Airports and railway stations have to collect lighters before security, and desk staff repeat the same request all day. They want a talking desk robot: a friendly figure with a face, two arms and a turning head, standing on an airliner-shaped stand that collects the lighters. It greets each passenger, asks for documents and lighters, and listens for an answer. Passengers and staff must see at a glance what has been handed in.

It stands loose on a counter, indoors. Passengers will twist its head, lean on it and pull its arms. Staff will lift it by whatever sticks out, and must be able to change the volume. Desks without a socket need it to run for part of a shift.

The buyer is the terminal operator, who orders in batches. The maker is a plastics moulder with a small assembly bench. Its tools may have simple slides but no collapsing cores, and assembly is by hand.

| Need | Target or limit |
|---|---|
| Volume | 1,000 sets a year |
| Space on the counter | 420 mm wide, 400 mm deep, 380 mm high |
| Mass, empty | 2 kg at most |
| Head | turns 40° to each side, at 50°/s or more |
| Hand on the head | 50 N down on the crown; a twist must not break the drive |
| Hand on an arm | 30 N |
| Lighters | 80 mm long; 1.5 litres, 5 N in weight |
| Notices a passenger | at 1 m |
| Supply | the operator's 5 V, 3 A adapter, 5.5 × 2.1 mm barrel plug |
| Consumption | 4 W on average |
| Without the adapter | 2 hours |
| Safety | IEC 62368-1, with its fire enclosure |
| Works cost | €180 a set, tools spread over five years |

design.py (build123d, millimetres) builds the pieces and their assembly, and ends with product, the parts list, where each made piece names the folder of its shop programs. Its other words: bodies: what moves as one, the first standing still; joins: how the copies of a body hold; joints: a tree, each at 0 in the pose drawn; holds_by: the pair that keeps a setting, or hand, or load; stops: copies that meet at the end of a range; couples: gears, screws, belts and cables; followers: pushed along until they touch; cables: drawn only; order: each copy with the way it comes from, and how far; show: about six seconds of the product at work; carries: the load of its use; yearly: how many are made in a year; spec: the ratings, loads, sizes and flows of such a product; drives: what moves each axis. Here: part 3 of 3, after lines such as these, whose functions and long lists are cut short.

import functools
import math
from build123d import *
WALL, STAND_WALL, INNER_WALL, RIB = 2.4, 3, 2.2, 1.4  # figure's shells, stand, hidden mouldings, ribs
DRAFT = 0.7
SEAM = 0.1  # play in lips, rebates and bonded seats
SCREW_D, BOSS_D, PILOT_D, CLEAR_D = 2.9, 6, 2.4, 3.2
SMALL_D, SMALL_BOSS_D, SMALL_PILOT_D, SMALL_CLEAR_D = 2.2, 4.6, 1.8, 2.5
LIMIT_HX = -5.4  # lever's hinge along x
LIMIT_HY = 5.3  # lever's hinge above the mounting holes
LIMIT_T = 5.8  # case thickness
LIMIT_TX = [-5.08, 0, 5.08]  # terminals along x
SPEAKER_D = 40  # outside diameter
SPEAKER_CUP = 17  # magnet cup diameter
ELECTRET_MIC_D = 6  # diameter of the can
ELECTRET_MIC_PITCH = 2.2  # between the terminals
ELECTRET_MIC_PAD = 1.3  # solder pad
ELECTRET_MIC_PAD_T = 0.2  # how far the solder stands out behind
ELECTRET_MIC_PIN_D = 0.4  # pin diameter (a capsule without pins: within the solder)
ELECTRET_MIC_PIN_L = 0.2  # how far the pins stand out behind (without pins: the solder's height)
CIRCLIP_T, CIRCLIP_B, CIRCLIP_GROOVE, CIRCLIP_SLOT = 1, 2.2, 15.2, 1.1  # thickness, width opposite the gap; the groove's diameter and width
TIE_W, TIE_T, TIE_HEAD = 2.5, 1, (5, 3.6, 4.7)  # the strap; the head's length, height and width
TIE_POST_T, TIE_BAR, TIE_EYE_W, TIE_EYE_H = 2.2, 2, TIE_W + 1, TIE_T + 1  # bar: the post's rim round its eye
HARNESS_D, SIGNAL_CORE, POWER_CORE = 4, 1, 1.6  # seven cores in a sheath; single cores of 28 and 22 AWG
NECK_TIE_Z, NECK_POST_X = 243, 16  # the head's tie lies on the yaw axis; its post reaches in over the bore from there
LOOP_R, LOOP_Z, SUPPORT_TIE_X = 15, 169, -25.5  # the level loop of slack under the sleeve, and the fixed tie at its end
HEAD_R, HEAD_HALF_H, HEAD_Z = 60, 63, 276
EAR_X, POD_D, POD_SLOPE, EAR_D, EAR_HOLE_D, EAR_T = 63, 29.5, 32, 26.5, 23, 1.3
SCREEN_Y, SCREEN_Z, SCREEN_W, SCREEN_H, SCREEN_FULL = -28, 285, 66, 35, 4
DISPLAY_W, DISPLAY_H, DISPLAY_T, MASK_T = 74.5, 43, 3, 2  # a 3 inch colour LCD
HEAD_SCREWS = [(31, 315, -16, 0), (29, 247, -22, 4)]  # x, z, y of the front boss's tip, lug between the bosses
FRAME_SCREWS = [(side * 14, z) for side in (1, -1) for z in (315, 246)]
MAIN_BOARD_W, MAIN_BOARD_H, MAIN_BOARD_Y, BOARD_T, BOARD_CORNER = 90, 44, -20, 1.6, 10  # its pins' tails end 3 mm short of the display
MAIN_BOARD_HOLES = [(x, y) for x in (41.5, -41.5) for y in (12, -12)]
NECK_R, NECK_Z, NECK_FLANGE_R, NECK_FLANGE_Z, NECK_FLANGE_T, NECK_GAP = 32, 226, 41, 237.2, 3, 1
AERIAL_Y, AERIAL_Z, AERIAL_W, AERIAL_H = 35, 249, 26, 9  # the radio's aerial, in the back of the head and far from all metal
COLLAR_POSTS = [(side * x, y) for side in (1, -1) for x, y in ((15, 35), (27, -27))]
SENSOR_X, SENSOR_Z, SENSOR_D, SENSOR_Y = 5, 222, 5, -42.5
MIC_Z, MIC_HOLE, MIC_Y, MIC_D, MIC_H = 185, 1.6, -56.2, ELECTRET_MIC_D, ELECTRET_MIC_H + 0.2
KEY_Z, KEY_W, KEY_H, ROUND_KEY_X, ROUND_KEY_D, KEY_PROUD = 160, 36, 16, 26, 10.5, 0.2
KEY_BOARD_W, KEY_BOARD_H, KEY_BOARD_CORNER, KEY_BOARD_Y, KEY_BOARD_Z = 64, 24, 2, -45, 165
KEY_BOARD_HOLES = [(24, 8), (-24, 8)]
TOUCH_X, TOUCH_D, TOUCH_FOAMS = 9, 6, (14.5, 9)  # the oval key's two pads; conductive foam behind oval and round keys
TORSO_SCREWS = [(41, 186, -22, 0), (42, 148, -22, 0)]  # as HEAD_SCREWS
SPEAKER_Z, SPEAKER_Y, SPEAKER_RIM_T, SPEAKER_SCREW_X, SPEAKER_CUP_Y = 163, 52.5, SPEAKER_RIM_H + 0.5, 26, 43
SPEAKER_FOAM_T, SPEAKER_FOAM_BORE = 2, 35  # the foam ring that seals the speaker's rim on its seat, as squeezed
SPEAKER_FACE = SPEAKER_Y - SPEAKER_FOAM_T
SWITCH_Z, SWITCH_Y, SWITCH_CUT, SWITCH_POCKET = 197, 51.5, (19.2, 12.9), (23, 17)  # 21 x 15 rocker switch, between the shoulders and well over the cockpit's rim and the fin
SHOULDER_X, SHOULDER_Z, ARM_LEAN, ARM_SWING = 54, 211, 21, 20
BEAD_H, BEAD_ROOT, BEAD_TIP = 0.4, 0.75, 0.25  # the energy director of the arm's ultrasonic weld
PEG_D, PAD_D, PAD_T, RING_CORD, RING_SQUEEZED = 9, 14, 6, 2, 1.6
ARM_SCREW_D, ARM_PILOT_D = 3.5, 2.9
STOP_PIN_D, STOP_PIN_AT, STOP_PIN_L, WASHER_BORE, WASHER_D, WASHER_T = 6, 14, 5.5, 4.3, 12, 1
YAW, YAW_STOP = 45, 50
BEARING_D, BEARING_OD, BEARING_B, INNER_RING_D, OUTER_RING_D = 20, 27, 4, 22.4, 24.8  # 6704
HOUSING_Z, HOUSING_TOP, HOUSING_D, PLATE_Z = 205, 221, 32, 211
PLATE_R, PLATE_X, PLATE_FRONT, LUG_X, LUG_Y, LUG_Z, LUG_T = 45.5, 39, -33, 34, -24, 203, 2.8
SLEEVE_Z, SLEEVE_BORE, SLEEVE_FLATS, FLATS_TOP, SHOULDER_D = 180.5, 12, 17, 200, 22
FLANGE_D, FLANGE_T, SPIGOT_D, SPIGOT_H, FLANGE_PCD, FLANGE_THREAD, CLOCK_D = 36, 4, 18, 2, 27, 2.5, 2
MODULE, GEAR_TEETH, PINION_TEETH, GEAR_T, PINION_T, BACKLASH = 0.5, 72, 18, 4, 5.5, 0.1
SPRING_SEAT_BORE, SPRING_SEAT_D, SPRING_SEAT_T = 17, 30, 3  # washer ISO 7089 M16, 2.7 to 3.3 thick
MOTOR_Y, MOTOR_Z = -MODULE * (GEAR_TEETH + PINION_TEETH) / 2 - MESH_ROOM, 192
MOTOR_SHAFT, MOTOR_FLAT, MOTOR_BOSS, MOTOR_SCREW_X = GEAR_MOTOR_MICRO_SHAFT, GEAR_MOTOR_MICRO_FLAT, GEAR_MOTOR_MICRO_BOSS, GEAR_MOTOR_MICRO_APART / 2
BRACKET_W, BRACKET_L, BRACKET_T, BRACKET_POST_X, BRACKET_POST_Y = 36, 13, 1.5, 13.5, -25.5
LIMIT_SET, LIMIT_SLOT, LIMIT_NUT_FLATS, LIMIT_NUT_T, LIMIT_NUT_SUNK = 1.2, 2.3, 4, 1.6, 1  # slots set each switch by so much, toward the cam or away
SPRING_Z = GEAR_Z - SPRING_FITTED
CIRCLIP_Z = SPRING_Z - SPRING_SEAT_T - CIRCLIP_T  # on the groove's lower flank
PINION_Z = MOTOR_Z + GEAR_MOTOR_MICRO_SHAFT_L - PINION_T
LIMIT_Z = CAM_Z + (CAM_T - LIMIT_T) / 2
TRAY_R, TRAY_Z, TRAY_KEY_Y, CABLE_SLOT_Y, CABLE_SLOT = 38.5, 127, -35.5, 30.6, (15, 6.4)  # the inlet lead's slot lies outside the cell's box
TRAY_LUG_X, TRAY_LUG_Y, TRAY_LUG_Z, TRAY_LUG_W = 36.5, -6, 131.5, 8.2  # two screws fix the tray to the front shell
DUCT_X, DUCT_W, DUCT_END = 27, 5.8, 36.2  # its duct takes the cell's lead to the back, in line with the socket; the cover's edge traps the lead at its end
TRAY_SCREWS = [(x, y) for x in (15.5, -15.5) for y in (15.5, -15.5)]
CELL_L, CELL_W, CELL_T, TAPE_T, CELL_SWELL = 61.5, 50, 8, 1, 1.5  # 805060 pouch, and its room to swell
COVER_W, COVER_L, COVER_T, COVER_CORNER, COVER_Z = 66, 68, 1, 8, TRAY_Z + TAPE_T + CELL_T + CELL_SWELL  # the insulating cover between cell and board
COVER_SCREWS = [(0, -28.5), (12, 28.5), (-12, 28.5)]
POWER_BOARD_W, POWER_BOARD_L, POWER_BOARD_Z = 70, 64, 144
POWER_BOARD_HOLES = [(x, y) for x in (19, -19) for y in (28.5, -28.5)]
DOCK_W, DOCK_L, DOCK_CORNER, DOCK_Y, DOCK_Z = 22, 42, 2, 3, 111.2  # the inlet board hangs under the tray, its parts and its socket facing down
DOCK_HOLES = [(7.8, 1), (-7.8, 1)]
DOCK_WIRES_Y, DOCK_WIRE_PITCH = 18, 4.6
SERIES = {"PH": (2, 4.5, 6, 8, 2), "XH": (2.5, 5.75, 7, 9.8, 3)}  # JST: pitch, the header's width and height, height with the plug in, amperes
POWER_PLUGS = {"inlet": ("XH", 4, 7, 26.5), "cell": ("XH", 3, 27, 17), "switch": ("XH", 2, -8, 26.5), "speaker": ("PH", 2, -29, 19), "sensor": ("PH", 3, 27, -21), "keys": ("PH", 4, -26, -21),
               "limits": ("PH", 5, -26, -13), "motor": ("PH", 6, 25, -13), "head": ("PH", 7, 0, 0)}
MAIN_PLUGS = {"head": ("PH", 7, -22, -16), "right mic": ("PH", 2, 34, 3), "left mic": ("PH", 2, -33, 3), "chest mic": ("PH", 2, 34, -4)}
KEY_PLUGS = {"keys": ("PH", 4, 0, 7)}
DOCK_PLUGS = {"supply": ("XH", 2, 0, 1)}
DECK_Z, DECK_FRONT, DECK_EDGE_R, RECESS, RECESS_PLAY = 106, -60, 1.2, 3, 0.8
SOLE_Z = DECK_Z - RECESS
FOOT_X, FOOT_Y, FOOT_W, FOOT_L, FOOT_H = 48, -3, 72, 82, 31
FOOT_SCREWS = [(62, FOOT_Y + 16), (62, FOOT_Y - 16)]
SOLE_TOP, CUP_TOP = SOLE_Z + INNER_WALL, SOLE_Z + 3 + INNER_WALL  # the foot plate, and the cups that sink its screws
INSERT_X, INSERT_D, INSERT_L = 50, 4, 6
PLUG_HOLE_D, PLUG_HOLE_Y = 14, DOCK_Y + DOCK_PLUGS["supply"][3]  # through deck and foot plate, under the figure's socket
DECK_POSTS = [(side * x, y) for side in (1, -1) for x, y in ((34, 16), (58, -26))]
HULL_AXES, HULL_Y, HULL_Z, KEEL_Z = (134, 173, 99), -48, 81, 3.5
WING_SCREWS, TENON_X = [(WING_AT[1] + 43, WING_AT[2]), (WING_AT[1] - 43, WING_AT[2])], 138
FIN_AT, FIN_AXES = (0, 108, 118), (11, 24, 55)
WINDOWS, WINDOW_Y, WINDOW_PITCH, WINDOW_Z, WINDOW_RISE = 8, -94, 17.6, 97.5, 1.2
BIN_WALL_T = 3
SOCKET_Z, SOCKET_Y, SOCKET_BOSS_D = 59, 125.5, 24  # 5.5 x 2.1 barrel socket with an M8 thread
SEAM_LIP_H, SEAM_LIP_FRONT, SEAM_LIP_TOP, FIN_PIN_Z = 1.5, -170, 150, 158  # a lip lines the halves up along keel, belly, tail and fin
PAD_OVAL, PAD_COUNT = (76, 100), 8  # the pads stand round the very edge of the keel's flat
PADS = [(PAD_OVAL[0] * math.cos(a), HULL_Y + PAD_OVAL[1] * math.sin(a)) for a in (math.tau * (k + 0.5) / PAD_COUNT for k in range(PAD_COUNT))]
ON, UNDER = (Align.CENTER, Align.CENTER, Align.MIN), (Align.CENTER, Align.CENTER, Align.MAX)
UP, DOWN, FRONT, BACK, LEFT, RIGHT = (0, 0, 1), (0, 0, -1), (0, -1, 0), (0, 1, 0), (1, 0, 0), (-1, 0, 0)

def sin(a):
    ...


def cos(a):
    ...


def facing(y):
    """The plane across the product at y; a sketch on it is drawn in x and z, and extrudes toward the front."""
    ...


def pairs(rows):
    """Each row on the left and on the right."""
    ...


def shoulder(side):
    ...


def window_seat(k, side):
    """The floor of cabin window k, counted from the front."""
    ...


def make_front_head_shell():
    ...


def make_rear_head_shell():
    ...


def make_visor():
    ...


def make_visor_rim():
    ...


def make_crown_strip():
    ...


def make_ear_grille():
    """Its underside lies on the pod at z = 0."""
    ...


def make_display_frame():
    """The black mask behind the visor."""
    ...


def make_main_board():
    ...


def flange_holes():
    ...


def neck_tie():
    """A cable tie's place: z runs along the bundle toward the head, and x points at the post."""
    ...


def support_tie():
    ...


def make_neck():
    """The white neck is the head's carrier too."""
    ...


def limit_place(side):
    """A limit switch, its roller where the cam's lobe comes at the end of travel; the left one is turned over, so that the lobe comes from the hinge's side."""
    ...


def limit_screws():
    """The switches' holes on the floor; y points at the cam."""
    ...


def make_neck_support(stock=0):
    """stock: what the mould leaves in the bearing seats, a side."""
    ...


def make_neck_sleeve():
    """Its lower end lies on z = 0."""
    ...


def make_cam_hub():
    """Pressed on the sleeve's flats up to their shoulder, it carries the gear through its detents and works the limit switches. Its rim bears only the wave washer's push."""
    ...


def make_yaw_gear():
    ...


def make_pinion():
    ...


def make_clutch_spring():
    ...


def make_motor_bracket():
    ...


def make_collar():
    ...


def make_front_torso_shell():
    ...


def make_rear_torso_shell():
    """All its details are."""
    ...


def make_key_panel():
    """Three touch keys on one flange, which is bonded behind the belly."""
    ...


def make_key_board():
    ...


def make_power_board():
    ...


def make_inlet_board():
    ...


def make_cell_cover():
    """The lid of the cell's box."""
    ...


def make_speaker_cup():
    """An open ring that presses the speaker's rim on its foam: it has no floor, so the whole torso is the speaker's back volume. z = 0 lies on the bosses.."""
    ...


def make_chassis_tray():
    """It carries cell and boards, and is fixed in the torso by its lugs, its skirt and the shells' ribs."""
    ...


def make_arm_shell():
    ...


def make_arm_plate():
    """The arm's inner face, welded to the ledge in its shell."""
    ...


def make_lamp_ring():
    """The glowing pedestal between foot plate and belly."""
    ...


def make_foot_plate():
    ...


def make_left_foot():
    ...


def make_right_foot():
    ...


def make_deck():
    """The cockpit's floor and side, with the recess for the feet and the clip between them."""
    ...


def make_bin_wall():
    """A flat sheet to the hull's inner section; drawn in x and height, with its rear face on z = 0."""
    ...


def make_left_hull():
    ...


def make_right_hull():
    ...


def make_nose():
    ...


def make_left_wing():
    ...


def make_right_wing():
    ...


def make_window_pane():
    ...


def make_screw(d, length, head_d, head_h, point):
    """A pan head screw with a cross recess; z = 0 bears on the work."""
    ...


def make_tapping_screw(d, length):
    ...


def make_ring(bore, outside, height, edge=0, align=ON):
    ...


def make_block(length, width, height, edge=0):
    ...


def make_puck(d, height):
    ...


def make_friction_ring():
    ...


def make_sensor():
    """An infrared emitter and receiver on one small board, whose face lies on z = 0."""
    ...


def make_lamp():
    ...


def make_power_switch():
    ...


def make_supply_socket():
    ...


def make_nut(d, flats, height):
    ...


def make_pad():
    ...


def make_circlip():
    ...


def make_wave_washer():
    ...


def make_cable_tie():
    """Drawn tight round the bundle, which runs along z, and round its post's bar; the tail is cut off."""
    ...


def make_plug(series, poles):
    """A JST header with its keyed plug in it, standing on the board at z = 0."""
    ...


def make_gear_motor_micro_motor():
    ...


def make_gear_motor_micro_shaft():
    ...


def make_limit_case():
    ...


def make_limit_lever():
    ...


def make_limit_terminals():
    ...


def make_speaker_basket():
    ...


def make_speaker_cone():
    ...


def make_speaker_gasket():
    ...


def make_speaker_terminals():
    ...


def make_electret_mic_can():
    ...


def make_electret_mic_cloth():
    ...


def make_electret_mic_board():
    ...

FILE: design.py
def make_electret_mic_terminals():
    with BuildPart() as terminals:
        with Locations((-ELECTRET_MIC_PITCH / 2, 0, 0.2), (ELECTRET_MIC_PITCH / 2, 0, 0.2)):
            Cylinder(ELECTRET_MIC_PAD / 2, ELECTRET_MIC_PAD_T + 0.2, align=(Align.CENTER, Align.CENTER, Align.MAX))
            Cylinder(ELECTRET_MIC_PIN_D / 2, ELECTRET_MIC_PIN_L + 0.2, align=(Align.CENTER, Align.CENTER, Align.MAX))
        with Locations((ELECTRET_MIC_PITCH / 2, 0, 0.2)):  # the track that joins ground to the can
            Box(ELECTRET_MIC_D / 2 - 0.6 - ELECTRET_MIC_PITCH / 2, ELECTRET_MIC_PAD / 2, 0.05, align=(Align.MIN, Align.CENTER, Align.MAX))
    return terminals.part


# ---------------------------------------------------------------- where the pieces stand


def aimed(at, way):
    """A place whose z axis points along way."""
    return Plane(at, z_dir=way).location


def upright(y, z):
    """A board across the product, its parts toward the back."""
    return Plane((0, y, z), x_dir=RIGHT, z_dir=BACK).location


MAIN_BOARD, KEY_BOARD, POWER_BOARD = upright(MAIN_BOARD_Y, SCREEN_Z), upright(KEY_BOARD_Y, KEY_BOARD_Z), Pos(0, 0, POWER_BOARD_Z)
INLET_BOARD = Plane((0, DOCK_Y, DOCK_Z), x_dir=RIGHT, z_dir=DOWN).location
BOARDS = {"Power board": (POWER_BOARD, POWER_PLUGS), "Main board": (MAIN_BOARD, MAIN_PLUGS), "Key board": (KEY_BOARD, KEY_PLUGS), "Inlet board": (INLET_BOARD, DOCK_PLUGS)}
AERIAL = Pos(0, AERIAL_Y, AERIAL_Z + AERIAL_H / 2 + 1) * Rot(-DRAFT, 0, 0) * Pos(0, 0, -AERIAL_H / 2 - 1) * facing(0).location
AERIAL_SOCKET = (6, 17)  # on the main board's radio module
MOTOR = Pos(0, MOTOR_Y, MOTOR_Z)
BEARING_ZS = (HOUSING_TOP - BEARING_B, HOUSING_Z)
SIDES = (1, -1)  # copy 1 on the left, copy 2 on the right
EAR_AT = EAR_X + SEAM  # the grilles lie on their adhesive
MICROPHONES = [aimed((0, MIC_Y + MIC_H, MIC_Z), FRONT), *[aimed((side * (EAR_AT - MIC_H), 0, HEAD_Z), (side, 0, 0)) * Rot(0, 0, 180) for side in SIDES]]  # chest and ears


def plugs(*kind):
    """Board, name and place of each plug of that series with so many poles."""
    return [(board, name, place * Pos(x, y, BOARD_T)) for board, (place, table) in BOARDS.items() for name, (series, poles, x, y) in table.items() if (series, poles) == kind]


def shell_screws(rows):
    return [aimed((x, y + lug + INNER_WALL, z), BACK) for x, z, y, lug in pairs(rows)]


if __name__ == "__main__":
    long_screw, screw, small_screw = make_tapping_screw(SCREW_D, 13), make_tapping_screw(SCREW_D, 9.5), make_tapping_screw(SMALL_D, 6.5)
    arm_screw, limit_screw, limit_nut = make_tapping_screw(ARM_SCREW_D, 9.5), make_screw(2, 16, 4, 1.6, 0.24), make_nut(2, LIMIT_NUT_FLATS, LIMIT_NUT_T)
    flange_screw, motor_screw, figure_screw = make_screw(FLANGE_THREAD, 6, 5, 2.1, 0.3), make_screw(1.6, 3, 3.2, 1.3, 0.2), make_screw(3, 8, 5.6, 2.4, 0.36)
    outer_ring, inner_ring = make_ring(INNER_RING_D + 0.2, BEARING_OD, BEARING_B, 0.2), make_ring(BEARING_D, INNER_RING_D, BEARING_B, 0.2)
    ear, pane, pad = make_ear_grille(), make_window_pane(), make_pad()
    limit_switch, limit_lever, limit_terminals = make_limit_case(), make_limit_lever(), make_limit_terminals()
    mic_can, mic_cloth, mic_board, mic_terminals = make_electret_mic_can(), make_electret_mic_cloth(), make_electret_mic_board(), make_electret_mic_terminals()
    arm_shell, arm_plate, friction_ring, washer, insert = make_arm_shell(), make_arm_plate(), make_friction_ring(), make_ring(WASHER_BORE, WASHER_D, WASHER_T), make_ring(3, INSERT_D, INSERT_L, align=UNDER)
    long_foam, short_foam = (make_puck(TOUCH_D, length) for length in TOUCH_FOAMS)
    signal_plug, power_plug = {poles: make_plug("PH", poles) for poles in range(2, 8)}, {poles: make_plug("XH", poles) for poles in range(2, 5)}
    assembly = Compound(children=[
        make_left_hull(),  # Left hull-1
        make_right_hull(),  # Right hull-1
        make_nose(),  # Nose-1
        make_left_wing(),  # Left wing-1
        make_right_wing(),  # Right wing-1
        *[aimed((side * (TENON_X - INNER_WALL), y, z), (-side, 0, 0)) * screw for side in SIDES for y, z in WING_SCREWS],  # Wing screw
        *[window_seat(k, side).location * pane for side in SIDES for k in range(WINDOWS)],  # Window pane
        facing(DECK_FRONT + BIN_WALL_T).location * make_bin_wall(),  # Bin wall-1
        aimed((0, SOCKET_Y, SOCKET_Z), BACK) * make_supply_socket(),  # Supply socket-1
        aimed((0, SOCKET_Y - STAND_WALL, SOCKET_Z), FRONT) * make_nut(8, 13, 4),  # Socket nut-1
        *[Pos(x, y, KEEL_Z) * pad for x, y in PADS],  # Pad
        aimed((-4, FIN_AT[1], FIN_PIN_Z), LEFT) * make_puck(3, 8),  # Fin dowel-1
        make_deck(),  # Deck-1
        *[aimed((x, y, KEEL_Z), DOWN) * long_screw for x, y in DECK_POSTS],  # Deck screw
        *[aimed((side * INSERT_X, FOOT_Y, SOLE_Z - WALL), DOWN) * figure_screw for side in SIDES],  # Figure screw
        make_foot_plate(),  # Foot plate-1
        *[aimed((side * INSERT_X, FOOT_Y, SOLE_Z), DOWN) * insert for side in SIDES],  # Insert
        make_left_foot(),  # Left foot-1
        make_right_foot(),  # Right foot-1
        *[aimed((x, y, CUP_TOP - INNER_WALL), DOWN) * screw for x, y in pairs(FOOT_SCREWS)],  # Foot screw
        make_lamp_ring(),  # Lamp ring-1
        INLET_BOARD * make_inlet_board(),  # Inlet board-1
        *[INLET_BOARD * Pos(x, y, BOARD_T) * small_screw for x, y in DOCK_HOLES],  # Inlet board screw
        facing(DOCK_Y - DOCK_L / 2 - SEAM).location * Pos(0, DOCK_Z - BOARD_T - 0.25) * make_lamp(),  # Lamp-1
        make_chassis_tray(),  # Chassis tray-1
        *[aimed((x, y, CUP_TOP - INNER_WALL), DOWN) * screw for x, y in TRAY_SCREWS],  # Tray screw
        *[aimed((side * TRAY_LUG_X, TRAY_LUG_Y + LUG_T, TRAY_LUG_Z), BACK) * screw for side in SIDES],  # Chassis screw
        Pos(0, 0, TRAY_Z) * make_block(50, 36, TAPE_T),  # Cell tape-1
        Pos(0, 0, TRAY_Z + TAPE_T) * make_block(CELL_L, CELL_W, CELL_T, 2.4),  # Cell-1
        Pos(0, 0, COVER_Z) * make_cell_cover(),  # Cell cover-1
        *[Pos(x, y, COVER_Z + COVER_T) * small_screw for x, y in COVER_SCREWS],  # Cover screw
        POWER_BOARD * make_power_board(),  # Power board-1
        *[POWER_BOARD * Pos(x, y, BOARD_T) * small_screw for x, y in POWER_BOARD_HOLES],  # Power board screw
        make_front_torso_shell(),  # Front torso shell-1
        make_rear_torso_shell(),  # Rear torso shell-1
        *[place * long_screw for place in shell_screws(TORSO_SCREWS)],  # Torso screw
        make_key_panel(),  # Key panel-1
        *[aimed((side * TOUCH_X, KEY_BOARD_Y, KEY_Z), FRONT) * long_foam for side in SIDES],  # Long touch foam
        *[aimed((side * ROUND_KEY_X, KEY_BOARD_Y, KEY_Z), FRONT) * short_foam for side in SIDES],  # Short touch foam
        KEY_BOARD * make_key_board(),  # Key board-1
        *[KEY_BOARD * Pos(x, y, BOARD_T) * small_screw for x, y in KEY_BOARD_HOLES],  # Key board screw
        *[place * mic_can for place in MICROPHONES],  # Microphone can
        *[place * mic_cloth for place in MICROPHONES],  # Microphone cloth
        *[place * mic_board for place in MICROPHONES],  # Microphone board
        *[place * mic_terminals for place in MICROPHONES],  # Microphone terminals
        upright(SPEAKER_FACE, SPEAKER_Z) * make_speaker_basket(),  # Speaker basket-1
        upright(SPEAKER_FACE, SPEAKER_Z) * make_speaker_cone(),  # Speaker cone-1
        upright(SPEAKER_FACE, SPEAKER_Z) * make_speaker_gasket(),  # Speaker gasket-1
        upright(SPEAKER_FACE, SPEAKER_Z) * make_speaker_terminals(),  # Speaker terminals-1
        upright(SPEAKER_FACE, SPEAKER_Z) * make_ring(SPEAKER_FOAM_BORE, SPEAKER_D, SPEAKER_FOAM_T),  # Speaker foam-1
        upright(SPEAKER_CUP_Y, SPEAKER_Z) * make_speaker_cup(),  # Speaker cup-1
        *[aimed((side * SPEAKER_SCREW_X, SPEAKER_CUP_Y - 2, SPEAKER_Z), FRONT) * small_screw for side in SIDES],  # Speaker screw
        upright(SWITCH_Y, SWITCH_Z) * make_power_switch(),  # Power switch-1
        *[shoulder(side) * Pos(0, 0, BEAD_H) * arm_shell for side in SIDES],  # Arm shell
        *[shoulder(side) * arm_plate for side in SIDES],  # Arm plate
        *[shoulder(side) * Pos(0, 0, -PAD_T - RING_SQUEEZED / 2) * friction_ring for side in SIDES],  # Friction ring
        *[shoulder(side) * Pos(0, 0, -PAD_T - RING_SQUEEZED - WASHER_T) * washer for side in SIDES],  # Arm washer
        *[shoulder(side) * aimed((0, 0, -PAD_T - RING_SQUEEZED - WASHER_T), DOWN) * arm_screw for side in SIDES],  # Arm screw
        make_neck_support(),  # Neck support-1
        *[aimed((side * LUG_X, LUG_Y + LUG_T, LUG_Z), BACK) * screw for side in SIDES],  # Support screw
        make_collar(),  # Collar-1
        *[aimed((x, y, PLATE_Z), DOWN) * screw for x, y in COLLAR_POSTS],  # Collar screw
        facing(SENSOR_Y).location * Pos(0, SENSOR_Z) * make_sensor(),  # Presence sensor-1
        *[Pos(0, 0, z) * outer_ring for z in BEARING_ZS],  # Bearing outer ring
        *[Pos(0, 0, z) * inner_ring for z in BEARING_ZS],  # Bearing inner ring

        Pos(0, 0, HOUSING_Z + BEARING_B) * make_wave_washer(),  # Wave washer-1
        Pos(0, 0, SLEEVE_Z) * make_neck_sleeve(),  # Neck sleeve-1
        make_cam_hub(),  # Cam hub-1
        make_yaw_gear(),  # Yaw gear-1
        Pos(0, 0, SPRING_Z) * make_clutch_spring(),  # Clutch spring-1
        Pos(0, 0, CIRCLIP_Z + CIRCLIP_T) * make_ring(SPRING_SEAT_BORE, SPRING_SEAT_D, SPRING_SEAT_T),  # Spring seat-1
        Pos(0, 0, CIRCLIP_Z) * make_circlip(),  # Circlip-1
        MOTOR * make_motor_bracket(),  # Motor bracket-1
        *[aimed((side * BRACKET_POST_X, BRACKET_POST_Y, MOTOR_Z), DOWN) * screw for side in SIDES],  # Bracket screw
        MOTOR * make_gear_motor_micro_motor(),  # Gear motor-1
        MOTOR * make_gear_motor_micro_shaft(),  # Motor shaft-1
        *[MOTOR * Pos(side * MOTOR_SCREW_X, 0, BRACKET_T) * motor_screw for side in SIDES],  # Motor screw
        Pos(0, MOTOR_Y, PINION_Z) * make_pinion(),  # Pinion-1
        *[limit_place(side) * limit_switch for side in SIDES],  # Limit switch
        *[limit_place(side) * limit_lever for side in SIDES],  # Limit lever
        *[limit_place(side) * limit_terminals for side in SIDES],  # Limit terminals
        *[place * aimed((0, 0, LIMIT_Z), DOWN) * limit_screw for place in limit_screws()],  # Limit screw
        *[place * Pos(0, 0, PLATE_Z + WALL - LIMIT_NUT_SUNK) * Rot(0, 0, 90) * limit_nut for place in limit_screws()],  # Limit nut
        make_neck(),  # Neck-1
        *[Pos(x, y, NECK_Z + WALL) * flange_screw for x, y in flange_holes()],  # Neck screw
        *[place * make_cable_tie() for place in (support_tie(), neck_tie())],  # Cable tie
        AERIAL * make_block(AERIAL_W, AERIAL_H, 0.3),  # Aerial-1
        make_front_head_shell(),  # Front head shell-1
        make_rear_head_shell(),  # Rear head shell-1
        *[place * long_screw for place in shell_screws(HEAD_SCREWS)],  # Head screw
        make_visor(),  # Visor-1
        make_visor_rim(),  # Visor rim-1
        make_crown_strip(),  # Crown strip-1
        *[aimed((side * EAR_AT, 0, HEAD_Z), (side, 0, 0)) * ear for side in SIDES],  # Ear grille
        make_display_frame(),  # Display frame-1
        *[aimed((x, SCREEN_Y, z), BACK) * small_screw for x, z in FRAME_SCREWS],  # Frame screw
        upright(SCREEN_Y, SCREEN_Z) * make_block(DISPLAY_W, DISPLAY_H, DISPLAY_T),  # Display-1
        upright(SCREEN_Y + DISPLAY_T, SCREEN_Z) * make_block(40, 16, MAIN_BOARD_Y - SCREEN_Y - DISPLAY_T),  # Display foam-1
        MAIN_BOARD * make_main_board(),  # Main board-1
        *[MAIN_BOARD * Pos(x, y, BOARD_T) * small_screw for x, y in MAIN_BOARD_HOLES],  # Main board screw
        *[place * signal_plug[2] for _, _, place in plugs("PH", 2)],  # Two-pole plug
        *[place * signal_plug[3] for _, _, place in plugs("PH", 3)],  # Three-pole plug
        *[place * signal_plug[4] for _, _, place in plugs("PH", 4)],  # Four-pole plug
        *[place * signal_plug[5] for _, _, place in plugs("PH", 5)],  # Five-pole plug
        *[place * signal_plug[6] for _, _, place in plugs("PH", 6)],  # Six-pole plug
        *[place * signal_plug[7] for _, _, place in plugs("PH", 7)],  # Seven-pole plug
        *[place * power_plug[2] for _, _, place in plugs("XH", 2)],  # Two-pole power plug
        *[place * power_plug[3] for _, _, place in plugs("XH", 3)],  # Three-pole power plug
        *[place * power_plug[4] for _, _, place in plugs("XH", 4)],  # Four-pole power plug
    ])


POLES = {2: "Two", 3: "Three", 4: "Four", 5: "Five", 6: "Six", 7: "Seven"}
PLUG_NAMES = {("PH", poles): f"{word}-pole plug" for poles, word in POLES.items()} | {("XH", poles): f"{POLES[poles]}-pole power plug" for poles in (2, 3, 4)}
PLUG = {(board, name): (f"{piece}-{k + 1}", place) for kind, piece in PLUG_NAMES.items() for k, (board, name, place) in enumerate(plugs(*kind))}


def copies(name, count, first=1):
    return [f"{name}-{k}" for k in range(first, first + count)]


def plugs_on(board):
    return [copy for (on, _), (copy, _) in PLUG.items() if on == board]


def point(place, x=0, y=0, z=0):
    return [round(v, 2) for v in (place * Pos(x, y, z)).position]


def way_of(place, way):
    return [round(v, 4) for v in (place * Pos(*way)).position - place.position]


def made(name, material, finish, **more):
    return {name: {"folder": name.lower().replace(" ", "_"), "material": material, "finish": finish, **more}}


def bought(names, what, **more):
    return {name: {"bought": what, **more} for name in names.split(", ")}


def unit(what, *parts):
    return {name: {"bought": what, "material": material, "finish": finish, "grams": grams} for name, material, finish, grams in parts}


def microphone(k):
    return [f"Microphone {part}-{k}" for part in ("can", "cloth", "board", "terminals")]


def mic_pads(k):
    """The step from a capsule's plus pad to the pad that is joined to its can."""
    return Vector(way_of(MICROPHONES[k], LEFT)) * ELECTRET_MIC_PITCH


def put(names, way=None, travel=30, **more):
    return {"put": [names] if isinstance(names, str) else names, **({"from": list(way), "travel": travel} if way else {}), **more}


def cable(d, finish, ends):
    """ends: point and direction; the head carries all above the neck's floor."""
    return {"d": d, "finish": finish, "through": [["head" if Vector(at).Z > NECK_Z else "stand", [round(v, 2) for v in at], list(way)] for at, way in ends]}


def into(to, pole=None):
    """Where a lead enters a plug: at that pole, counted from 0, or in its middle."""
    (series, poles, _, _), place = BOARDS[to[0]][1][to[1]], PLUG[to][1]
    pitch, _, _, height, _ = SERIES[series]
    return point(place, 0 if pole is None else (pole - (poles - 1) / 2) * pitch, 0, height), way_of(place, DOWN)


def lead(*stations, to, d=SIGNAL_CORE, apart=None, poles=None, colours="red black white yellow green blue"):
    """One core for each pole of the plug, or for those named, side by side past the stations (point, direction). apart: at the start, the step from the first pole's terminal to the second's."""
    poles, across, spread = poles or range(BOARDS[to[0]][1][to[1]][1]), Vector(way_of(PLUG[to][1], LEFT)), []
    for at, way in reversed(stations):
        along = Vector(way).normalized()
        across -= along * across.dot(along)
        across = (across if across.length > 0.05 else Vector(UP).cross(along)).normalized()
        spread.insert(0, (Vector(at), across * 1.1 * d, way))
    if apart:
        spread[0] = (spread[0][0], Vector(apart), spread[0][2])
    return [cable(d, f"{colour} pvc", [(at + step * (k - (len(poles) - 1) / 2), way) for at, step, way in spread] + [into(to, pole)])
            for k, (pole, colour) in enumerate(zip(poles, colours.split()))]


def through_neck(out, aside=0):
    """The bundle's way from the fixed tie, round the loop and up the sleeve to the head's tie; out: from its middle toward the microphone's pair; aside."""
    stations = [((SUPPORT_TIE_X + TIE_EYE_W, 0, LOOP_Z), RIGHT, DOWN), ((SUPPORT_TIE_X - TIE_W, 0, LOOP_Z), RIGHT, DOWN), ((SUPPORT_TIE_X - TIE_W - LOOP_R, LOOP_R, LOOP_Z), BACK, DOWN),
                ((SUPPORT_TIE_X - TIE_W, 2 * LOOP_R, LOOP_Z), LEFT, DOWN), ((-LOOP_R, 2 * LOOP_R, LOOP_Z), LEFT, DOWN), ((0, LOOP_R, LOOP_Z), FRONT, DOWN), ((0, 0, LOOP_Z + LOOP_R), UP, FRONT),
                ((0, 0, PLATE_Z), UP, (-cos(45), -sin(45), 0)), ((0, 0, NECK_TIE_Z - TIE_EYE_W), UP, RIGHT), ((0, 0, NECK_TIE_Z + TIE_EYE_W), UP, RIGHT)]
    return [(Vector(at) + Vector(pair) * out + Vector(way).cross(Vector(pair)) * aside, way) for at, way, pair in stations]


def chest_pair():
    """The chest microphone's cores: still from its pads to the fixed tie, and on the harness from there."""
    cores = []
    for pole, colour, side in ((0, "red", 1), (1, "black", -1)):
        step = side * 0.55 * SIGNAL_CORE
        cores.append(cable(SIGNAL_CORE, f"{colour} pvc", [
            ((0, MIC_Y + MIC_H, MIC_Z + side * ELECTRET_MIC_PITCH / 2), BACK), ((step - 10, -38, 183 + step), (-0.5, 1, -0.4)), ((step - 11, -13, 169), (0, 1, -0.4)),
            *through_neck(HARNESS_D / 2, -step), ((-20, 2 + step, 266 + step), (-1, 0.2, 1)), into((MAIN, "chest mic"), pole)]))
    return cores


def arm_steps(k, side):
    inward = way_of(shoulder(side), DOWN)
    return {"group": f"arm {k}", "steps": [put(f"Arm shell-{k}"), *[put(f"{name}-{k}", inward, 15) for name in ("Arm plate", "Friction ring", "Arm washer", "Arm screw")]]}


def hull_steps(name, side, first):
    outward = (side, 0, 0)
    return {"group": f"{name} side".lower(), "steps": [put(f"{name} hull-1"), put(f"{name} wing-1", outward), put(copies("Wing screw", 2, 2 * first + 1), (-side, 0, 0)), put(copies("Window pane", WINDOWS, WINDOWS * first + 1), outward, 10)]}


WHITE, CHROME, BLACK = "#f4f4f2 plastic", "chrome", "black plastic"
POWER, MAIN, KEYS, INLET = "Power board", "Main board", "Key board", "Inlet board"
HEAD_COPIES = ["Neck sleeve-1", "Cam hub-1", "Yaw gear-1", "Clutch spring-1", "Spring seat-1", "Circlip-1", "Neck-1", "Cable tie-2", "Aerial-1", "Front head shell-1", "Rear head shell-1", "Visor-1", "Visor rim-1", "Crown strip-1", "Display frame-1", "Display-1",
               "Display foam-1", "Main board-1", *copies("Bearing inner ring", 2), *copies("Neck screw", 3), *copies("Head screw", 4), *copies("Ear grille", 2), *microphone(2), *microphone(3), *copies("Frame screw", 4),
               *copies("Main board screw", 4), *plugs_on(MAIN)]
ARMS = [(1, "left", 1), (2, "right", -1)]
MOTOR_TORQUE, MESH_YIELD = 0.045, 0.85  # N m that the gear motor gives steadily, and the spur pair's efficiency
CLUTCH_TORQUE = 0.25  # N m
RATIO = GEAR_TEETH / PINION_TEETH

product = {
    "name": "Airport check-desk robot with lighter bin",
    "yearly": 1000,
    "pieces": {
        **{k: v for name in ("Left hull", "Right hull", "Left wing", "Right wing", "Deck", "Bin wall", "Left foot", "Right foot",
                             "Arm shell", "Arm plate", "Front head shell", "Rear head shell") for k, v in made(name, "ABS", WHITE).items()},
        # The cell's box and all that closes the torso round it are flame-retardant: they are the fire enclosure of IEC 62368-1
        **{k: v for name in ("Front torso shell", "Rear torso shell", "Key panel", "Neck", "Foot plate") for k, v in made(name, "ABS V0", WHITE).items()},
        **made("Nose", "PC", "clear"),
        **made("Window pane", "PC", BLACK),
        **made("Lamp ring", "PC V0", "#e0507a plastic"),
        **made("Chassis tray", "ABS V0", BLACK),
        **made("Cell cover", "PC V0", BLACK),
        **made("Speaker cup", "ABS", BLACK),
        **made("Collar", "ABS V0", "#26262a plastic"),
        **made("Neck support", "PA6-GF30", "dark grey plastic"),
        **made("Neck sleeve", "aluminium 6061-T6", "aluminium"),
        **made("Cam hub", "PA6-GF30", "#3d6fb4 plastic"),
        **made("Yaw gear", "acetal (POM)", "#efe9d8 plastic"),
        **made("Pinion", "PA6", "#d9c9a0 plastic"),
        **made("Clutch spring", "stainless steel 304", "stainless steel"),
        **made("Motor bracket", "stainless steel 304", "stainless steel"),
        **made("Visor", "PC", "clear"),
        **made("Visor rim", "ABS", CHROME),
        **made("Crown strip", "ABS", CHROME),
        **made("Ear grille", "ABS", CHROME),
        **made("Display frame", "ABS", BLACK),
        **made(POWER, "FR4", "green"), **made(MAIN, "FR4", "green"), **made(KEYS, "FR4", "green"), **made(INLET, "FR4", "green"),
        **bought("Deck screw, Torso screw, Head screw", "TAPPING 2.9x13"),
        **bought("Wing screw, Chassis screw, Foot screw, Tray screw, Support screw, Collar screw, Bracket screw", "TAPPING 2.9x9.5"),
        **bought("Arm screw", "TAPPING 3.5x9.5"),
        **bought("Power board screw, Key board screw, Main board screw, Inlet board screw, Cover screw, Speaker screw, Frame screw", "TAPPING 2.2x6.5"),
        **bought("Limit screw", "ISO7045 M2x16"),
        **bought("Limit nut", "ISO4032 M2"),
        **bought("Neck screw", "ISO7045 M2.5x6"),
        **bought("Motor screw", "ISO7045 M1.6x3"),
        **bought("Figure screw", "ISO7045 M3x8"),
        **bought("Insert", "INSERT M3x6"),
        **bought("Fin dowel", "ISO2338 3x8"),
        **bought("Pad", "FOOT 12x3.5"),
        **bought("Friction ring", "ORING 9x2"),
        **bought("Arm washer", "large or penny washer ISO7093 M4, 12 x 1, zinc steel", material="mild steel", finish="zinc steel", grams=0.77),
        **bought("Spring seat", "ISO7089 M16"),
        **bought("Circlip", "shaft circlip DIN 471 16 x 1, groove 15.2 x 1.1", material="spring steel", finish="blackened spring steel", grams=0.76),
        **bought("Wave washer", "wave spring washer for bearing 6704, 26.7 x 24 x 0.25, 15 N", material="spring steel", finish="bright steel", grams=0.21, flexible=True),
        **bought("Aerial", "self-adhesive film aerial 2.4 GHz, 26 x 9, with 1.13 coaxial lead and U.FL plug", material="polyimide and copper", finish="black", grams=0.6),
        **bought("Cable tie", "cable tie 2.5 x 100, nylon, 80 N", material="pa66", finish="natural white nylon", grams=0.3, flexible=True),
        **bought("Supply socket", "JACK 5.5x2.1"),
        **bought("Socket nut", "ISO4035 M8x1"),
        **bought("Power switch", "SWITCH rocker"),
        **bought("Lamp", "LED 5", finish="red plastic"),
        **bought("Bearing outer ring", "ball bearing 6704 ZZ, 20 x 27 x 4", material="bearing steel", finish="ground steel", grams=3.6),
        **bought("Bearing inner ring", "ball bearing 6704 ZZ, 20 x 27 x 4", material="bearing steel", finish="ground steel", grams=2.3),
        **bought("Gear motor", "micro metal gear motor N20, 6 V, 60 rpm, encoder", material="steel", finish="zinc steel", grams=10.5,
                 threads=[{"male": False, "d": 1.6, "pitch": 0.35, "from": [x, 0, 0], "to": [x, 0, -1.5]} for x in (MOTOR_SCREW_X, -MOTOR_SCREW_X)]),
        **bought("Motor shaft", "micro metal gear motor N20, 6 V, 60 rpm, encoder", material="steel", finish="steel", grams=1.5),
        **unit("subminiature microswitch with lever, roller, 13 x 6, 3 A, PCB", ("Limit switch", "pbt", BLACK, 0.45), ("Limit lever", "stainless steel 301", "stainless steel", 0.2),
               ("Limit terminals", "brass", "silver-plated", 0.066)),
        **bought("Cell", "lithium polymer pouch cell 805060, 3.7 V, 3000 mAh, with protection board and thermistor", material="foil pouch, lithium polymer", finish="silver foil", grams=50),
        **bought("Cell tape", "double-sided foam tape 50 x 36 x 1", material="foam", finish="grey", grams=0.3),
        **unit("small loudspeaker 40 x 5.5, 8 ohm, 1 W", ("Speaker basket", "zinc steel", "zinc steel", 10.3), ("Speaker gasket", "grey board", "grey", 0.18), ("Speaker terminals", "epoxy board with solder pads", "green", 0.074)),
        **bought("Speaker cone", "small loudspeaker 40 x 5.5, 8 ohm, 1 W", material="paper or polyester film", finish="black", grams=0.32, flexible=True),
        **unit("electret microphone capsule 6 x 2.7, solder pads, -42 dB", ("Microphone can", "aluminium", "aluminium", 0.16), ("Microphone cloth", "polyester cloth", "black", 0.001),
               ("Microphone board", "glass epoxy board", "green", 0.084), ("Microphone terminals", "tinned copper", "tin", 0.004)),
        **bought("Presence sensor", "infrared presence sensor module 3.3 V 20 mA, 1.5 m, two 5 mm lenses", material="epoxy", finish="#101018 plastic", grams=1),
        **bought("Display", "colour LCD 3.0 inch, 640 x 360, SPI, 3.3 V 0.4 W, 74.5 x 43 x 3", material="glass", finish="#7cc4e8 plastic", grams=19),
        # The foams are drawn as they sit, squeezed by about a third
        **bought("Speaker foam", "self-adhesive foam ring 40 x 35 x 3, squeezed to 2", material="foam", finish="grey", grams=0.05),
        **bought("Display foam", "self-adhesive foam pad 40 x 16 x 7, squeezed to 5", material="foam", finish="grey", grams=0.1),
        **bought("Long touch foam", "self-adhesive conductive foam post 6 x 20, squeezed to 14.5", material="foam", finish="grey", grams=0.05),
        **bought("Short touch foam", "self-adhesive conductive foam post 6 x 13, squeezed to 9", material="foam", finish="grey", grams=0.03),
        **{name: {"bought": f"JST {series} header and plug, {poles} poles, {SERIES[series][4]} A", "material": "nylon", "finish": "#f0ead6 plastic", "grams": round(0.1 * poles, 1)} for (series, poles), name in PLUG_NAMES.items()},
    },
    "bodies": {
        "stand": ["Left hull-1"],
        "head": HEAD_COPIES,
        "motor shaft": ["Motor shaft-1", "Pinion-1"],
        **{f"{name} arm": [f"{piece}-{k}" for piece in ("Arm shell", "Arm plate", "Friction ring", "Arm washer", "Arm screw")] for k, name, _ in ARMS},
        **{f"{name} limit lever": [f"Limit lever-{k}"] for k, name, _ in ARMS},
    },
    "joins": [
        ["Left hull-1", "Right hull-1", "glue"], ["Nose-1", "Left hull-1", "glue"], ["Nose-1", "Right hull-1", "glue"],
        ["Fin dowel-1", "Left hull-1", "glue"], ["Bin wall-1", "Left hull-1", "glue"], ["Bin wall-1", "Right hull-1", "glue"],
        *[[pane, "Left hull-1" if k < WINDOWS else "Right hull-1", "glue"] for k, pane in enumerate(copies("Window pane", 2 * WINDOWS))],
        *[[pad, "Left hull-1" if x > 0 else "Right hull-1", "glue"] for pad, (x, _) in zip(copies("Pad", PAD_COUNT), PADS)],
        *[[insert, "Foot plate-1", "press"] for insert in copies("Insert", 2)],  # knurled, and melted in with a hot tip
        ["Lamp-1", "Inlet board-1", "solder"], ["Aerial-1", "Neck-1", "glue"], ["Speaker foam-1", "Rear torso shell-1", "glue"], ["Cell tape-1", "Chassis tray-1", "glue"], ["Cell-1", "Cell tape-1", "glue"],
        ["Key panel-1", "Front torso shell-1", "glue"], ["Microphone can-1", "Front torso shell-1", "glue"], ["Power switch-1", "Rear torso shell-1", "snap"], ["Presence sensor-1", "Collar-1", "glue"],
        *[[foam, "Key board-1", "glue"] for foam in copies("Long touch foam", 2) + copies("Short touch foam", 2)],
        *[[f"Arm shell-{k}", f"Arm plate-{k}", "weld"] for k in (1, 2)],  # ultrasonic; the shell is drawn standing on the bead, before that melts and lets it down flush with the plate
        ["Bearing outer ring-1", "Neck support-1", "press"], ["Cam hub-1", "Neck sleeve-1", "press"], ["Circlip-1", "Neck sleeve-1", "snap"], ["Pinion-1", "Motor shaft-1", "press"],
        ["Cable tie-1", "Neck support-1", "tie"], ["Cable tie-2", "Neck-1", "tie"],
        # Thread lock that is safe on plastics, against the head's to and fro; a tool still undoes it
        *[[copy, "Neck sleeve-1", "glue"] for copy in copies("Neck screw", 3)], *[[copy, "Gear motor-1", "glue"] for copy in copies("Motor screw", 2)],
        ["Visor rim-1", "Front head shell-1", "glue"], ["Visor-1", "Visor rim-1", "glue"], ["Crown strip-1", "Front head shell-1", "glue"], ["Display foam-1", "Display-1", "glue"],
        *[[f"Ear grille-{k}", "Front head shell-1", "glue"] for k in (1, 2)], *[[f"Microphone can-{k + 1}", f"Ear grille-{k}", "glue"] for k in (1, 2)],
        *[[copy, f"{board}-1", "solder"] for (board, _), (copy, _) in PLUG.items()],
    ],
    "joints": [
        {"name": "head yaw", "type": "hinge", "on": "stand", "moves": "head", "at": [0, 0, HOUSING_TOP], "axis": list(UP), "range": [-YAW, YAW]},
        {"name": "yaw motor", "type": "hinge", "on": "stand", "moves": "motor shaft", "at": point(MOTOR), "axis": list(UP)},
        *[{"name": f"{name} shoulder", "type": "hinge", "on": "stand", "moves": f"{name} arm", "at": point(shoulder(side)), "axis": way_of(shoulder(side), UP), "range": [-ARM_SWING, ARM_SWING],
           "holds_by": [f"Friction ring-{k}", "Front torso shell-1"]} for k, name, side in ARMS],
        *[{"name": f"{name} limit", "type": "hinge", "on": "stand", "moves": f"{name} limit lever", "at": point(limit_place(side), LIMIT_HX, LIMIT_HY, LIMIT_T / 2), "axis": way_of(limit_place(side), DOWN),
           "range": [0, 10.5]} for _, name, side in ARMS],
    ],
    "stops": [{"joint": f"{name} shoulder", "at": end * ARM_SWING, "between": [f"Arm plate-{k}", "Rear torso shell-1" if end * side > 0 else "Front torso shell-1"]} for k, name, side in ARMS for end in (1, -1)],
    "couples": [{"follows": "yaw motor", "drive": "head yaw", "ratio": -RATIO, "between": ["Pinion-1", "Yaw gear-1"]}],
    # Each limit switch is slid toward the cam's lobe until it trips, and 0.3 further, and is screwed tight there. It then closes some 3 degrees before its end of travel, and gives the encoder its zero; the neck's tab meets a rib 5 degrees past that end
    "followers": [{"joint": f"{name} limit", "between": [f"Limit lever-{k}", "Cam hub-1"], "toward": -1} for k, name, _ in ARMS],
    "drives": [{"joint": "head yaw", "by": ["Gear motor-1", "Motor shaft-1"], "rated": round(MOTOR_TORQUE * RATIO * MESH_YIELD, 2), "peak": CLUTCH_TORQUE, "speed": 60, "brake": False}],  # the clutch limits the peak
    # Rails: VBUS, 5 V 3 A from the adapter, through the inlet board's 3 A resettable fuse and its cut-offs for a reversed plug and for over 5.7 V (on again at 5.5 V); VBAT, 3.7 V 3 A from the cell through another such fuse,
    # charged at 0.5 A under its thermistor; +5V, 1.5 A peak, boosted from either behind the power switch, which so cuts the drive; the controller shuts all off when the cell is down to 3 V;
    # +3V3, 0.15 A on the power board (linear) and 0.6 A on the main board (step-down); +3V3A, 5 mA, for the microphones alone.
    # With all loads at their peak, +5V gives 0.44 (main board) + 0.15 + 0.35 (motor) + 0.24 (speaker) + 0.02 (lamp) = 1.2 A. That is 2.1 A from the cell at 3.7 V and 2.5 A at 3.3 V,
    # or 2.3 A from the adapter while it charges; supply, inlet, cell and switch have 3 A plugs and 22 AWG cores.
    # Yaw motor (0.35 A stalled): DRV8837 on +5V; its encoder: inputs of the ATtiny1616; both by the "motor" lead. Limit switches and presence sensor: pins of the ATtiny1616, by the "limits" and "sensor" leads.
    # Lamp: 150 ohms from +5V, by the "inlet" lead. Speaker: PAM8302 on +5V, by the "speaker" lead. Keys: CAP1206 on the key board, by the "keys" lead. Display: the ESP32's SPI, by its flex.
    # Microphones: MCP6004 on the main board, each by a twisted pair of its own, black on the can's pad. The "head" harness carries +5V, two grounds, two serial lines, and sound with its own return through the sleeve.
    "cables": [
        # The supply lead lies in a loop, so that it is plugged in under the deck while deck and figure are held over the hull
        *lead(((0, SOCKET_Y - 13, SOCKET_Z), FRONT), ((35, 78, 50), (0.8, -1, -0.3)), ((30, 44, 34), (-1, -0.5, -0.2)), ((-40, 46, 35), (-1, 0.2, 0.3)), ((-55, 52, 62), (0.3, 0, 1)), ((-20, 34, 72), (1, -0.9, 0)),
              ((0, PLUG_HOLE_Y, 88), UP), to=(INLET, "supply"), d=POWER_CORE, apart=(-3, 0, 0)),
        *lead(((0, DOCK_Y + DOCK_WIRES_Y, DOCK_Z), UP), ((0, CABLE_SLOT_Y, TRAY_Z - 1), (0, 0.8, 1)), ((3, 37.5, 139), (0.3, 0.15, 1)), ((7, 38.5, 156), UP), ((7, 32.5, 162), FRONT),
              to=(POWER, "inlet"), d=POWER_CORE, apart=(DOCK_WIRE_PITCH, 0, 0)),
        # The switch's and the speaker's leads are long enough to be plugged in with the rear shell 100 mm off; their slack lies between its screw wells
        *lead(((0, SWITCH_Y - 15, SWITCH_Z - 2.4), DOWN), ((9, 33, 184), (1, -0.2, -0.5)), ((26, 28, 178), (1, -0.8, -0.3)), ((33, 1, 172), (0, -1, -0.1)), ((22, -11, 169), (-1, 0, -0.3)),
              ((10, 2, 163), (-0.2, 1, -0.1)), ((5, 18, 162.5), (-0.6, 1, 0)), ((-3, 24, 163), (-1, 0.5, -0.4)), to=(POWER, "switch"), d=POWER_CORE, apart=(-7, 0, 0)),
        # The cell's lead leaves the rear end of its protection board and stays in the duct's plane, inboard of the chassis screw's driver and of the rear shell's wells
        *lead(((DUCT_X, CELL_W / 2, TRAY_Z + 5), BACK), ((DUCT_X, DUCT_END - 7.5, TRAY_Z + 5), BACK), ((DUCT_X, DUCT_END - 1, COVER_Z + COVER_T), UP), ((DUCT_X, DUCT_END - 1, 155), UP),
              ((DUCT_X, 26, 164), FRONT), to=(POWER, "cell"), d=POWER_CORE, colours="red white black"),  # plus, thermistor, minus
        *lead(((6, MOTOR_Y, MOTOR_Z - 26.5), LEFT), ((13, MOTOR_Y + 1, MOTOR_Z - 26), (1, 0.3, 0.1)), to=(POWER, "motor")),
        *[core for (_, name, side), poles, ways in zip(ARMS, ((3, 4), (0, 1)), ([((27, 4, 183), (-0.3, -1, -0.2)), ((4, -12, 170), (-1, 0, -0.7)), ((-16, -13, 161), (-1, 0, -0.2))],
                                                                          [((-33, 6, 178), (0, -1, -0.3))]))
          for core in lead((point(limit_place(side), LIMIT_TX[0] / 2, -5, LIMIT_T / 2), way_of(limit_place(side), FRONT)), ((side * 29, 33, 190), (0, -0.4, -1)), *ways,
                           to=(POWER, "limits"), apart=Vector(way_of(limit_place(side), LEFT)) * -side * LIMIT_TX[0], poles=poles)],
        *lead(((0, SPEAKER_FACE - 4.3, SPEAKER_Z - 12), FRONT), ((-11, 36, 156), (-1, -0.6, 0.4)), ((-18, 20, 160), (0.2, -1, 0)), ((-14, 2, 160), (-0.2, -1, 0)), ((-24, -6, 160), RIGHT),
              ((-35, 6, 161), (-0.1, 1, 0)), ((-37, 29, 161), (0.2, 1, 0)), ((-31, 34, 161), (1, 0.1, 0)), ((-24, 28, 161), (0.1, -1, 0)), to=(POWER, "speaker"), apart=(0.2 * SPEAKER_CUP, 0, 0)),
        *lead(((0, SENSOR_Y + 1, SENSOR_Z), BACK), ((0, -36.5, 213), DOWN), ((12, -35, 180), (0.5, 0.2, -1)), to=(POWER, "sensor"), colours="red white black"),  # plus, output, minus
        # The keys' lead joins pole 1 to pole 1: +3V3, ground, SDA, SCL
        *lead((into((KEYS, "keys"))[0], BACK), ((-9, -30, 174), (-0.8, -0.1, -0.2)), to=(POWER, "keys"), apart=Vector(way_of(KEY_BOARD, LEFT)) * SERIES["PH"][0]),
        *[core for k, name, side in ARMS for core in lead(((side * (EAR_AT - MIC_H), 0, HEAD_Z), (-side, 0, 0)), ((side * 42, 3, HEAD_Z + 7), (-side, 0, 0.5)), to=(MAIN, f"{name} mic"), apart=mic_pads(k))],
        # Harness and chest pair are wrapped in cloth tape from tie to tie, which is left off
        # The head's 45 degrees spread over those 170 mm, much of them as bending of the loop; no crimp or solder pad moves
        cable(HARNESS_D, "black rubber", [(into((POWER, "head"))[0], UP), ((-LOOP_R - 1, 0, LOOP_Z + SIGNAL_CORE / 2), RIGHT), *through_neck(-SIGNAL_CORE / 2), ((SIGNAL_CORE / 2, 0, 256), UP),
                                          ((-2, 5, 268), (-0.3, 0.6, 0.7)), ((-4, 19, 275), (0.1, 1, 0.25)), ((10, 32, 276), (1, 0, -0.1)), ((24, 17, 272), (-0.05, -1, -0.2)), into((MAIN, "head"))]),
        *chest_pair(),
        cable(1.13, "grey pvc", [(point(AERIAL, z=0.3), FRONT), ((-14, 14, 274), (-0.1, -0.5, 1)), (point(MAIN_BOARD, *AERIAL_SOCKET, BOARD_T + 3), FRONT)]),
        cable(0.3, "#c98a2b plastic", [((0, SCREEN_Y + 1.5, SCREEN_Z - DISPLAY_H / 2), DOWN), ((0, MAIN_BOARD_Y + 0.5, SCREEN_Z - MAIN_BOARD_H / 2 - 4), BACK),
                                       ((0, MAIN_BOARD_Y + BOARD_T + 1, SCREEN_Z - MAIN_BOARD_H / 2 + 2), UP)]),  # the display's flex
    ],
    "order": [
        hull_steps("Left", 1, 0), put("@left side"), put("Fin dowel-1", RIGHT, 15), put("Bin wall-1", RIGHT, 140),
        hull_steps("Right", -1, 1), put("@right side", RIGHT, 140),
        put("Supply socket-1", BACK), put("Socket nut-1", path=[[0, -80, 0], [0, 0, 130]]), put("Nose-1", FRONT, 60), put(copies("Pad", PAD_COUNT), DOWN, 10),
        {"group": "figure", "steps": [
            put("Front torso shell-1"), put("Key panel-1", BACK, 60), put(microphone(1), BACK, 60),
            {"group": "keys", "steps": [put("Key board-1"), put(plugs_on(KEYS), BACK, 10), put(copies("Long touch foam", 2) + copies("Short touch foam", 2), FRONT, 10)]},
            put("@keys", BACK, 70), put(copies("Key board screw", 2), BACK, 60),
            {"group": "drive", "steps": [
                put("Neck support-1"), put(["Bearing outer ring-1", "Bearing inner ring-1"], UP, 10), put("Neck sleeve-1", UP, 45),
                put("Wave washer-1", DOWN, 40), put(["Bearing outer ring-2", "Bearing inner ring-2"], DOWN),
                *[put(copy, DOWN) for copy in ("Cam hub-1", "Yaw gear-1", "Clutch spring-1", "Spring seat-1", "Circlip-1")],
                {"group": "motor", "steps": [put(["Gear motor-1", "Motor shaft-1"]), put("Motor bracket-1", UP, 15), put(copies("Motor screw", 2), UP, 15), put("Pinion-1", UP, 15)]},
                put("@motor", DOWN), put(copies("Bracket screw", 2), DOWN, 15),
                *[put([f"Limit switch-{k}", f"Limit lever-{k}", f"Limit terminals-{k}"], DOWN) for k in (1, 2)], put(copies("Limit nut", 4), UP), put(copies("Limit screw", 4), DOWN),
                {"group": "collar", "steps": [put("Collar-1"), put("Presence sensor-1", BACK, 8)]}, put("@collar", UP), put(copies("Collar screw", 4), DOWN)]},
            put("@drive", (0, 1, 0.5), 70), put(copies("Support screw", 2), BACK, 70),
            put("Cable tie-1", in_place="tied"),  # round the harness and the chest microphone's pair, which are then laid in their loop and threaded up the sleeve
            # The inlet board's lead is threaded through the tray's slot before the cell goes in, and is plugged into the power board within this group
            {"group": "chassis", "steps": [put("Chassis tray-1"),
                                           {"group": "inlet", "steps": [put("Inlet board-1"), put([*plugs_on(INLET), "Lamp-1"], DOWN, 10)]}, put("@inlet", DOWN, 15), put(copies("Inlet board screw", 2), DOWN, 15),
                                           put("Cell tape-1", UP, 20), put("Cell-1", UP, 20), put("Cell cover-1", UP, 15), put(copies("Cover screw", 3), UP, 15),
                                           {"group": "power", "steps": [put("Power board-1"), put(plugs_on(POWER), UP, 10)]}, put("@power", UP, 10), put(copies("Power board screw", 4), UP, 15)]},
            put("@chassis", BACK, 60), put(copies("Chassis screw", 2), BACK, 60),
            *[step for k, _, side in ARMS for step in (arm_steps(k, side), put(f"@arm {k}", BACK))],
            {"group": "back", "steps": [put("Rear torso shell-1"), put("Speaker foam-1", FRONT, 80), put([f"Speaker {part}-1" for part in ("basket", "cone", "gasket", "terminals")], FRONT, 80),
                                        put("Speaker cup-1", FRONT, 80), put(copies("Speaker screw", 2), FRONT, 70), put("Power switch-1", BACK)]},
            put("@back", BACK, 80), put(copies("Torso screw", 4), BACK, 80),
            {"group": "feet", "steps": [put("Foot plate-1"), put(copies("Insert", 2), DOWN, 10), put("Lamp ring-1", UP), put("Left foot-1", UP), put("Right foot-1", UP),
                                        put(copies("Foot screw", 4), DOWN, 15)]},
            put("@feet", DOWN), put(copies("Tray screw", 4), DOWN, 15),
            put("Neck-1", UP), put(copies("Neck screw", 3), UP), put("Aerial-1", FRONT, 15),
            {"group": "face", "steps": [put("Front head shell-1"), put("Crown strip-1", UP), put("Visor rim-1", FRONT, 40), put("Visor-1", BACK, 70), put("Display frame-1", BACK, 70), put(copies("Frame screw", 4), BACK, 40),
                                        put("Display-1", BACK, 40), put("Display foam-1", BACK, 40),
                                        {"group": "main", "steps": [put("Main board-1"), put(plugs_on(MAIN), BACK, 10)]}, put("@main", BACK, 40), put(copies("Main board screw", 4), BACK, 40)]},
            put("@face", FRONT, 60), put("Cable tie-2", in_place="tied"),
            *[step for k, _, side in ARMS for step in ({"group": f"ear {k}", "steps": [put(f"Ear grille-{k}"), put(microphone(k + 1), (-side, 0, 0), 10)]}, put(f"@ear {k}", (side, 0, 0), 10))],
            put("Rear head shell-1", BACK, 80), put(copies("Head screw", 4), BACK, 80)]},
        # The figure is screwed to the deck in the open; the supply lead is plugged into its sole from under the deck, and both are let down into the hull
        {"group": "deck", "steps": [put("Deck-1"), put("@figure", UP, 80), put(copies("Figure screw", 2), DOWN, 15)]},
        put("@deck", UP, 160), put(copies("Deck screw", 4), DOWN, 20),
    ],
    "show": [
        {"light": True, "seconds": 0.4},
        {"move": {"head yaw": YAW, "left shoulder": -ARM_SWING, "right shoulder": -ARM_SWING}, "seconds": 1.3},
        {"move": {"head yaw": -YAW, "left shoulder": ARM_SWING, "right shoulder": ARM_SWING}, "seconds": 2.4},
        {"move": {"head yaw": 10, "left shoulder": -ARM_SWING, "right shoulder": ARM_SWING}, "seconds": 1.4},
        {"move": {"head yaw": 0, "left shoulder": 0, "right shoulder": 0}, "seconds": 0.7},
    ],
    "carries": [{"on": ["Left hull-1", "Right hull-1"], "newtons": 5}],  # a full bin
    "spec": {"size": [370, 353, 342], "grams": 1600, "volts": 5, "watts": 4, "run_hours": 2,
             "loads": [*[{"joint": f"{name} shoulder", "newtons": 30} for _, name, _ in ARMS],  # a passenger's hand on a flipper
                       {"on": "Rear head shell-1", "newtons": 50, "way": list(DOWN), "at": [0, 3, HEAD_Z + HEAD_HALF_H]},  # or on the crown
                       {"joint": "head yaw", "newton_metres": CLUTCH_TORQUE}]},
}
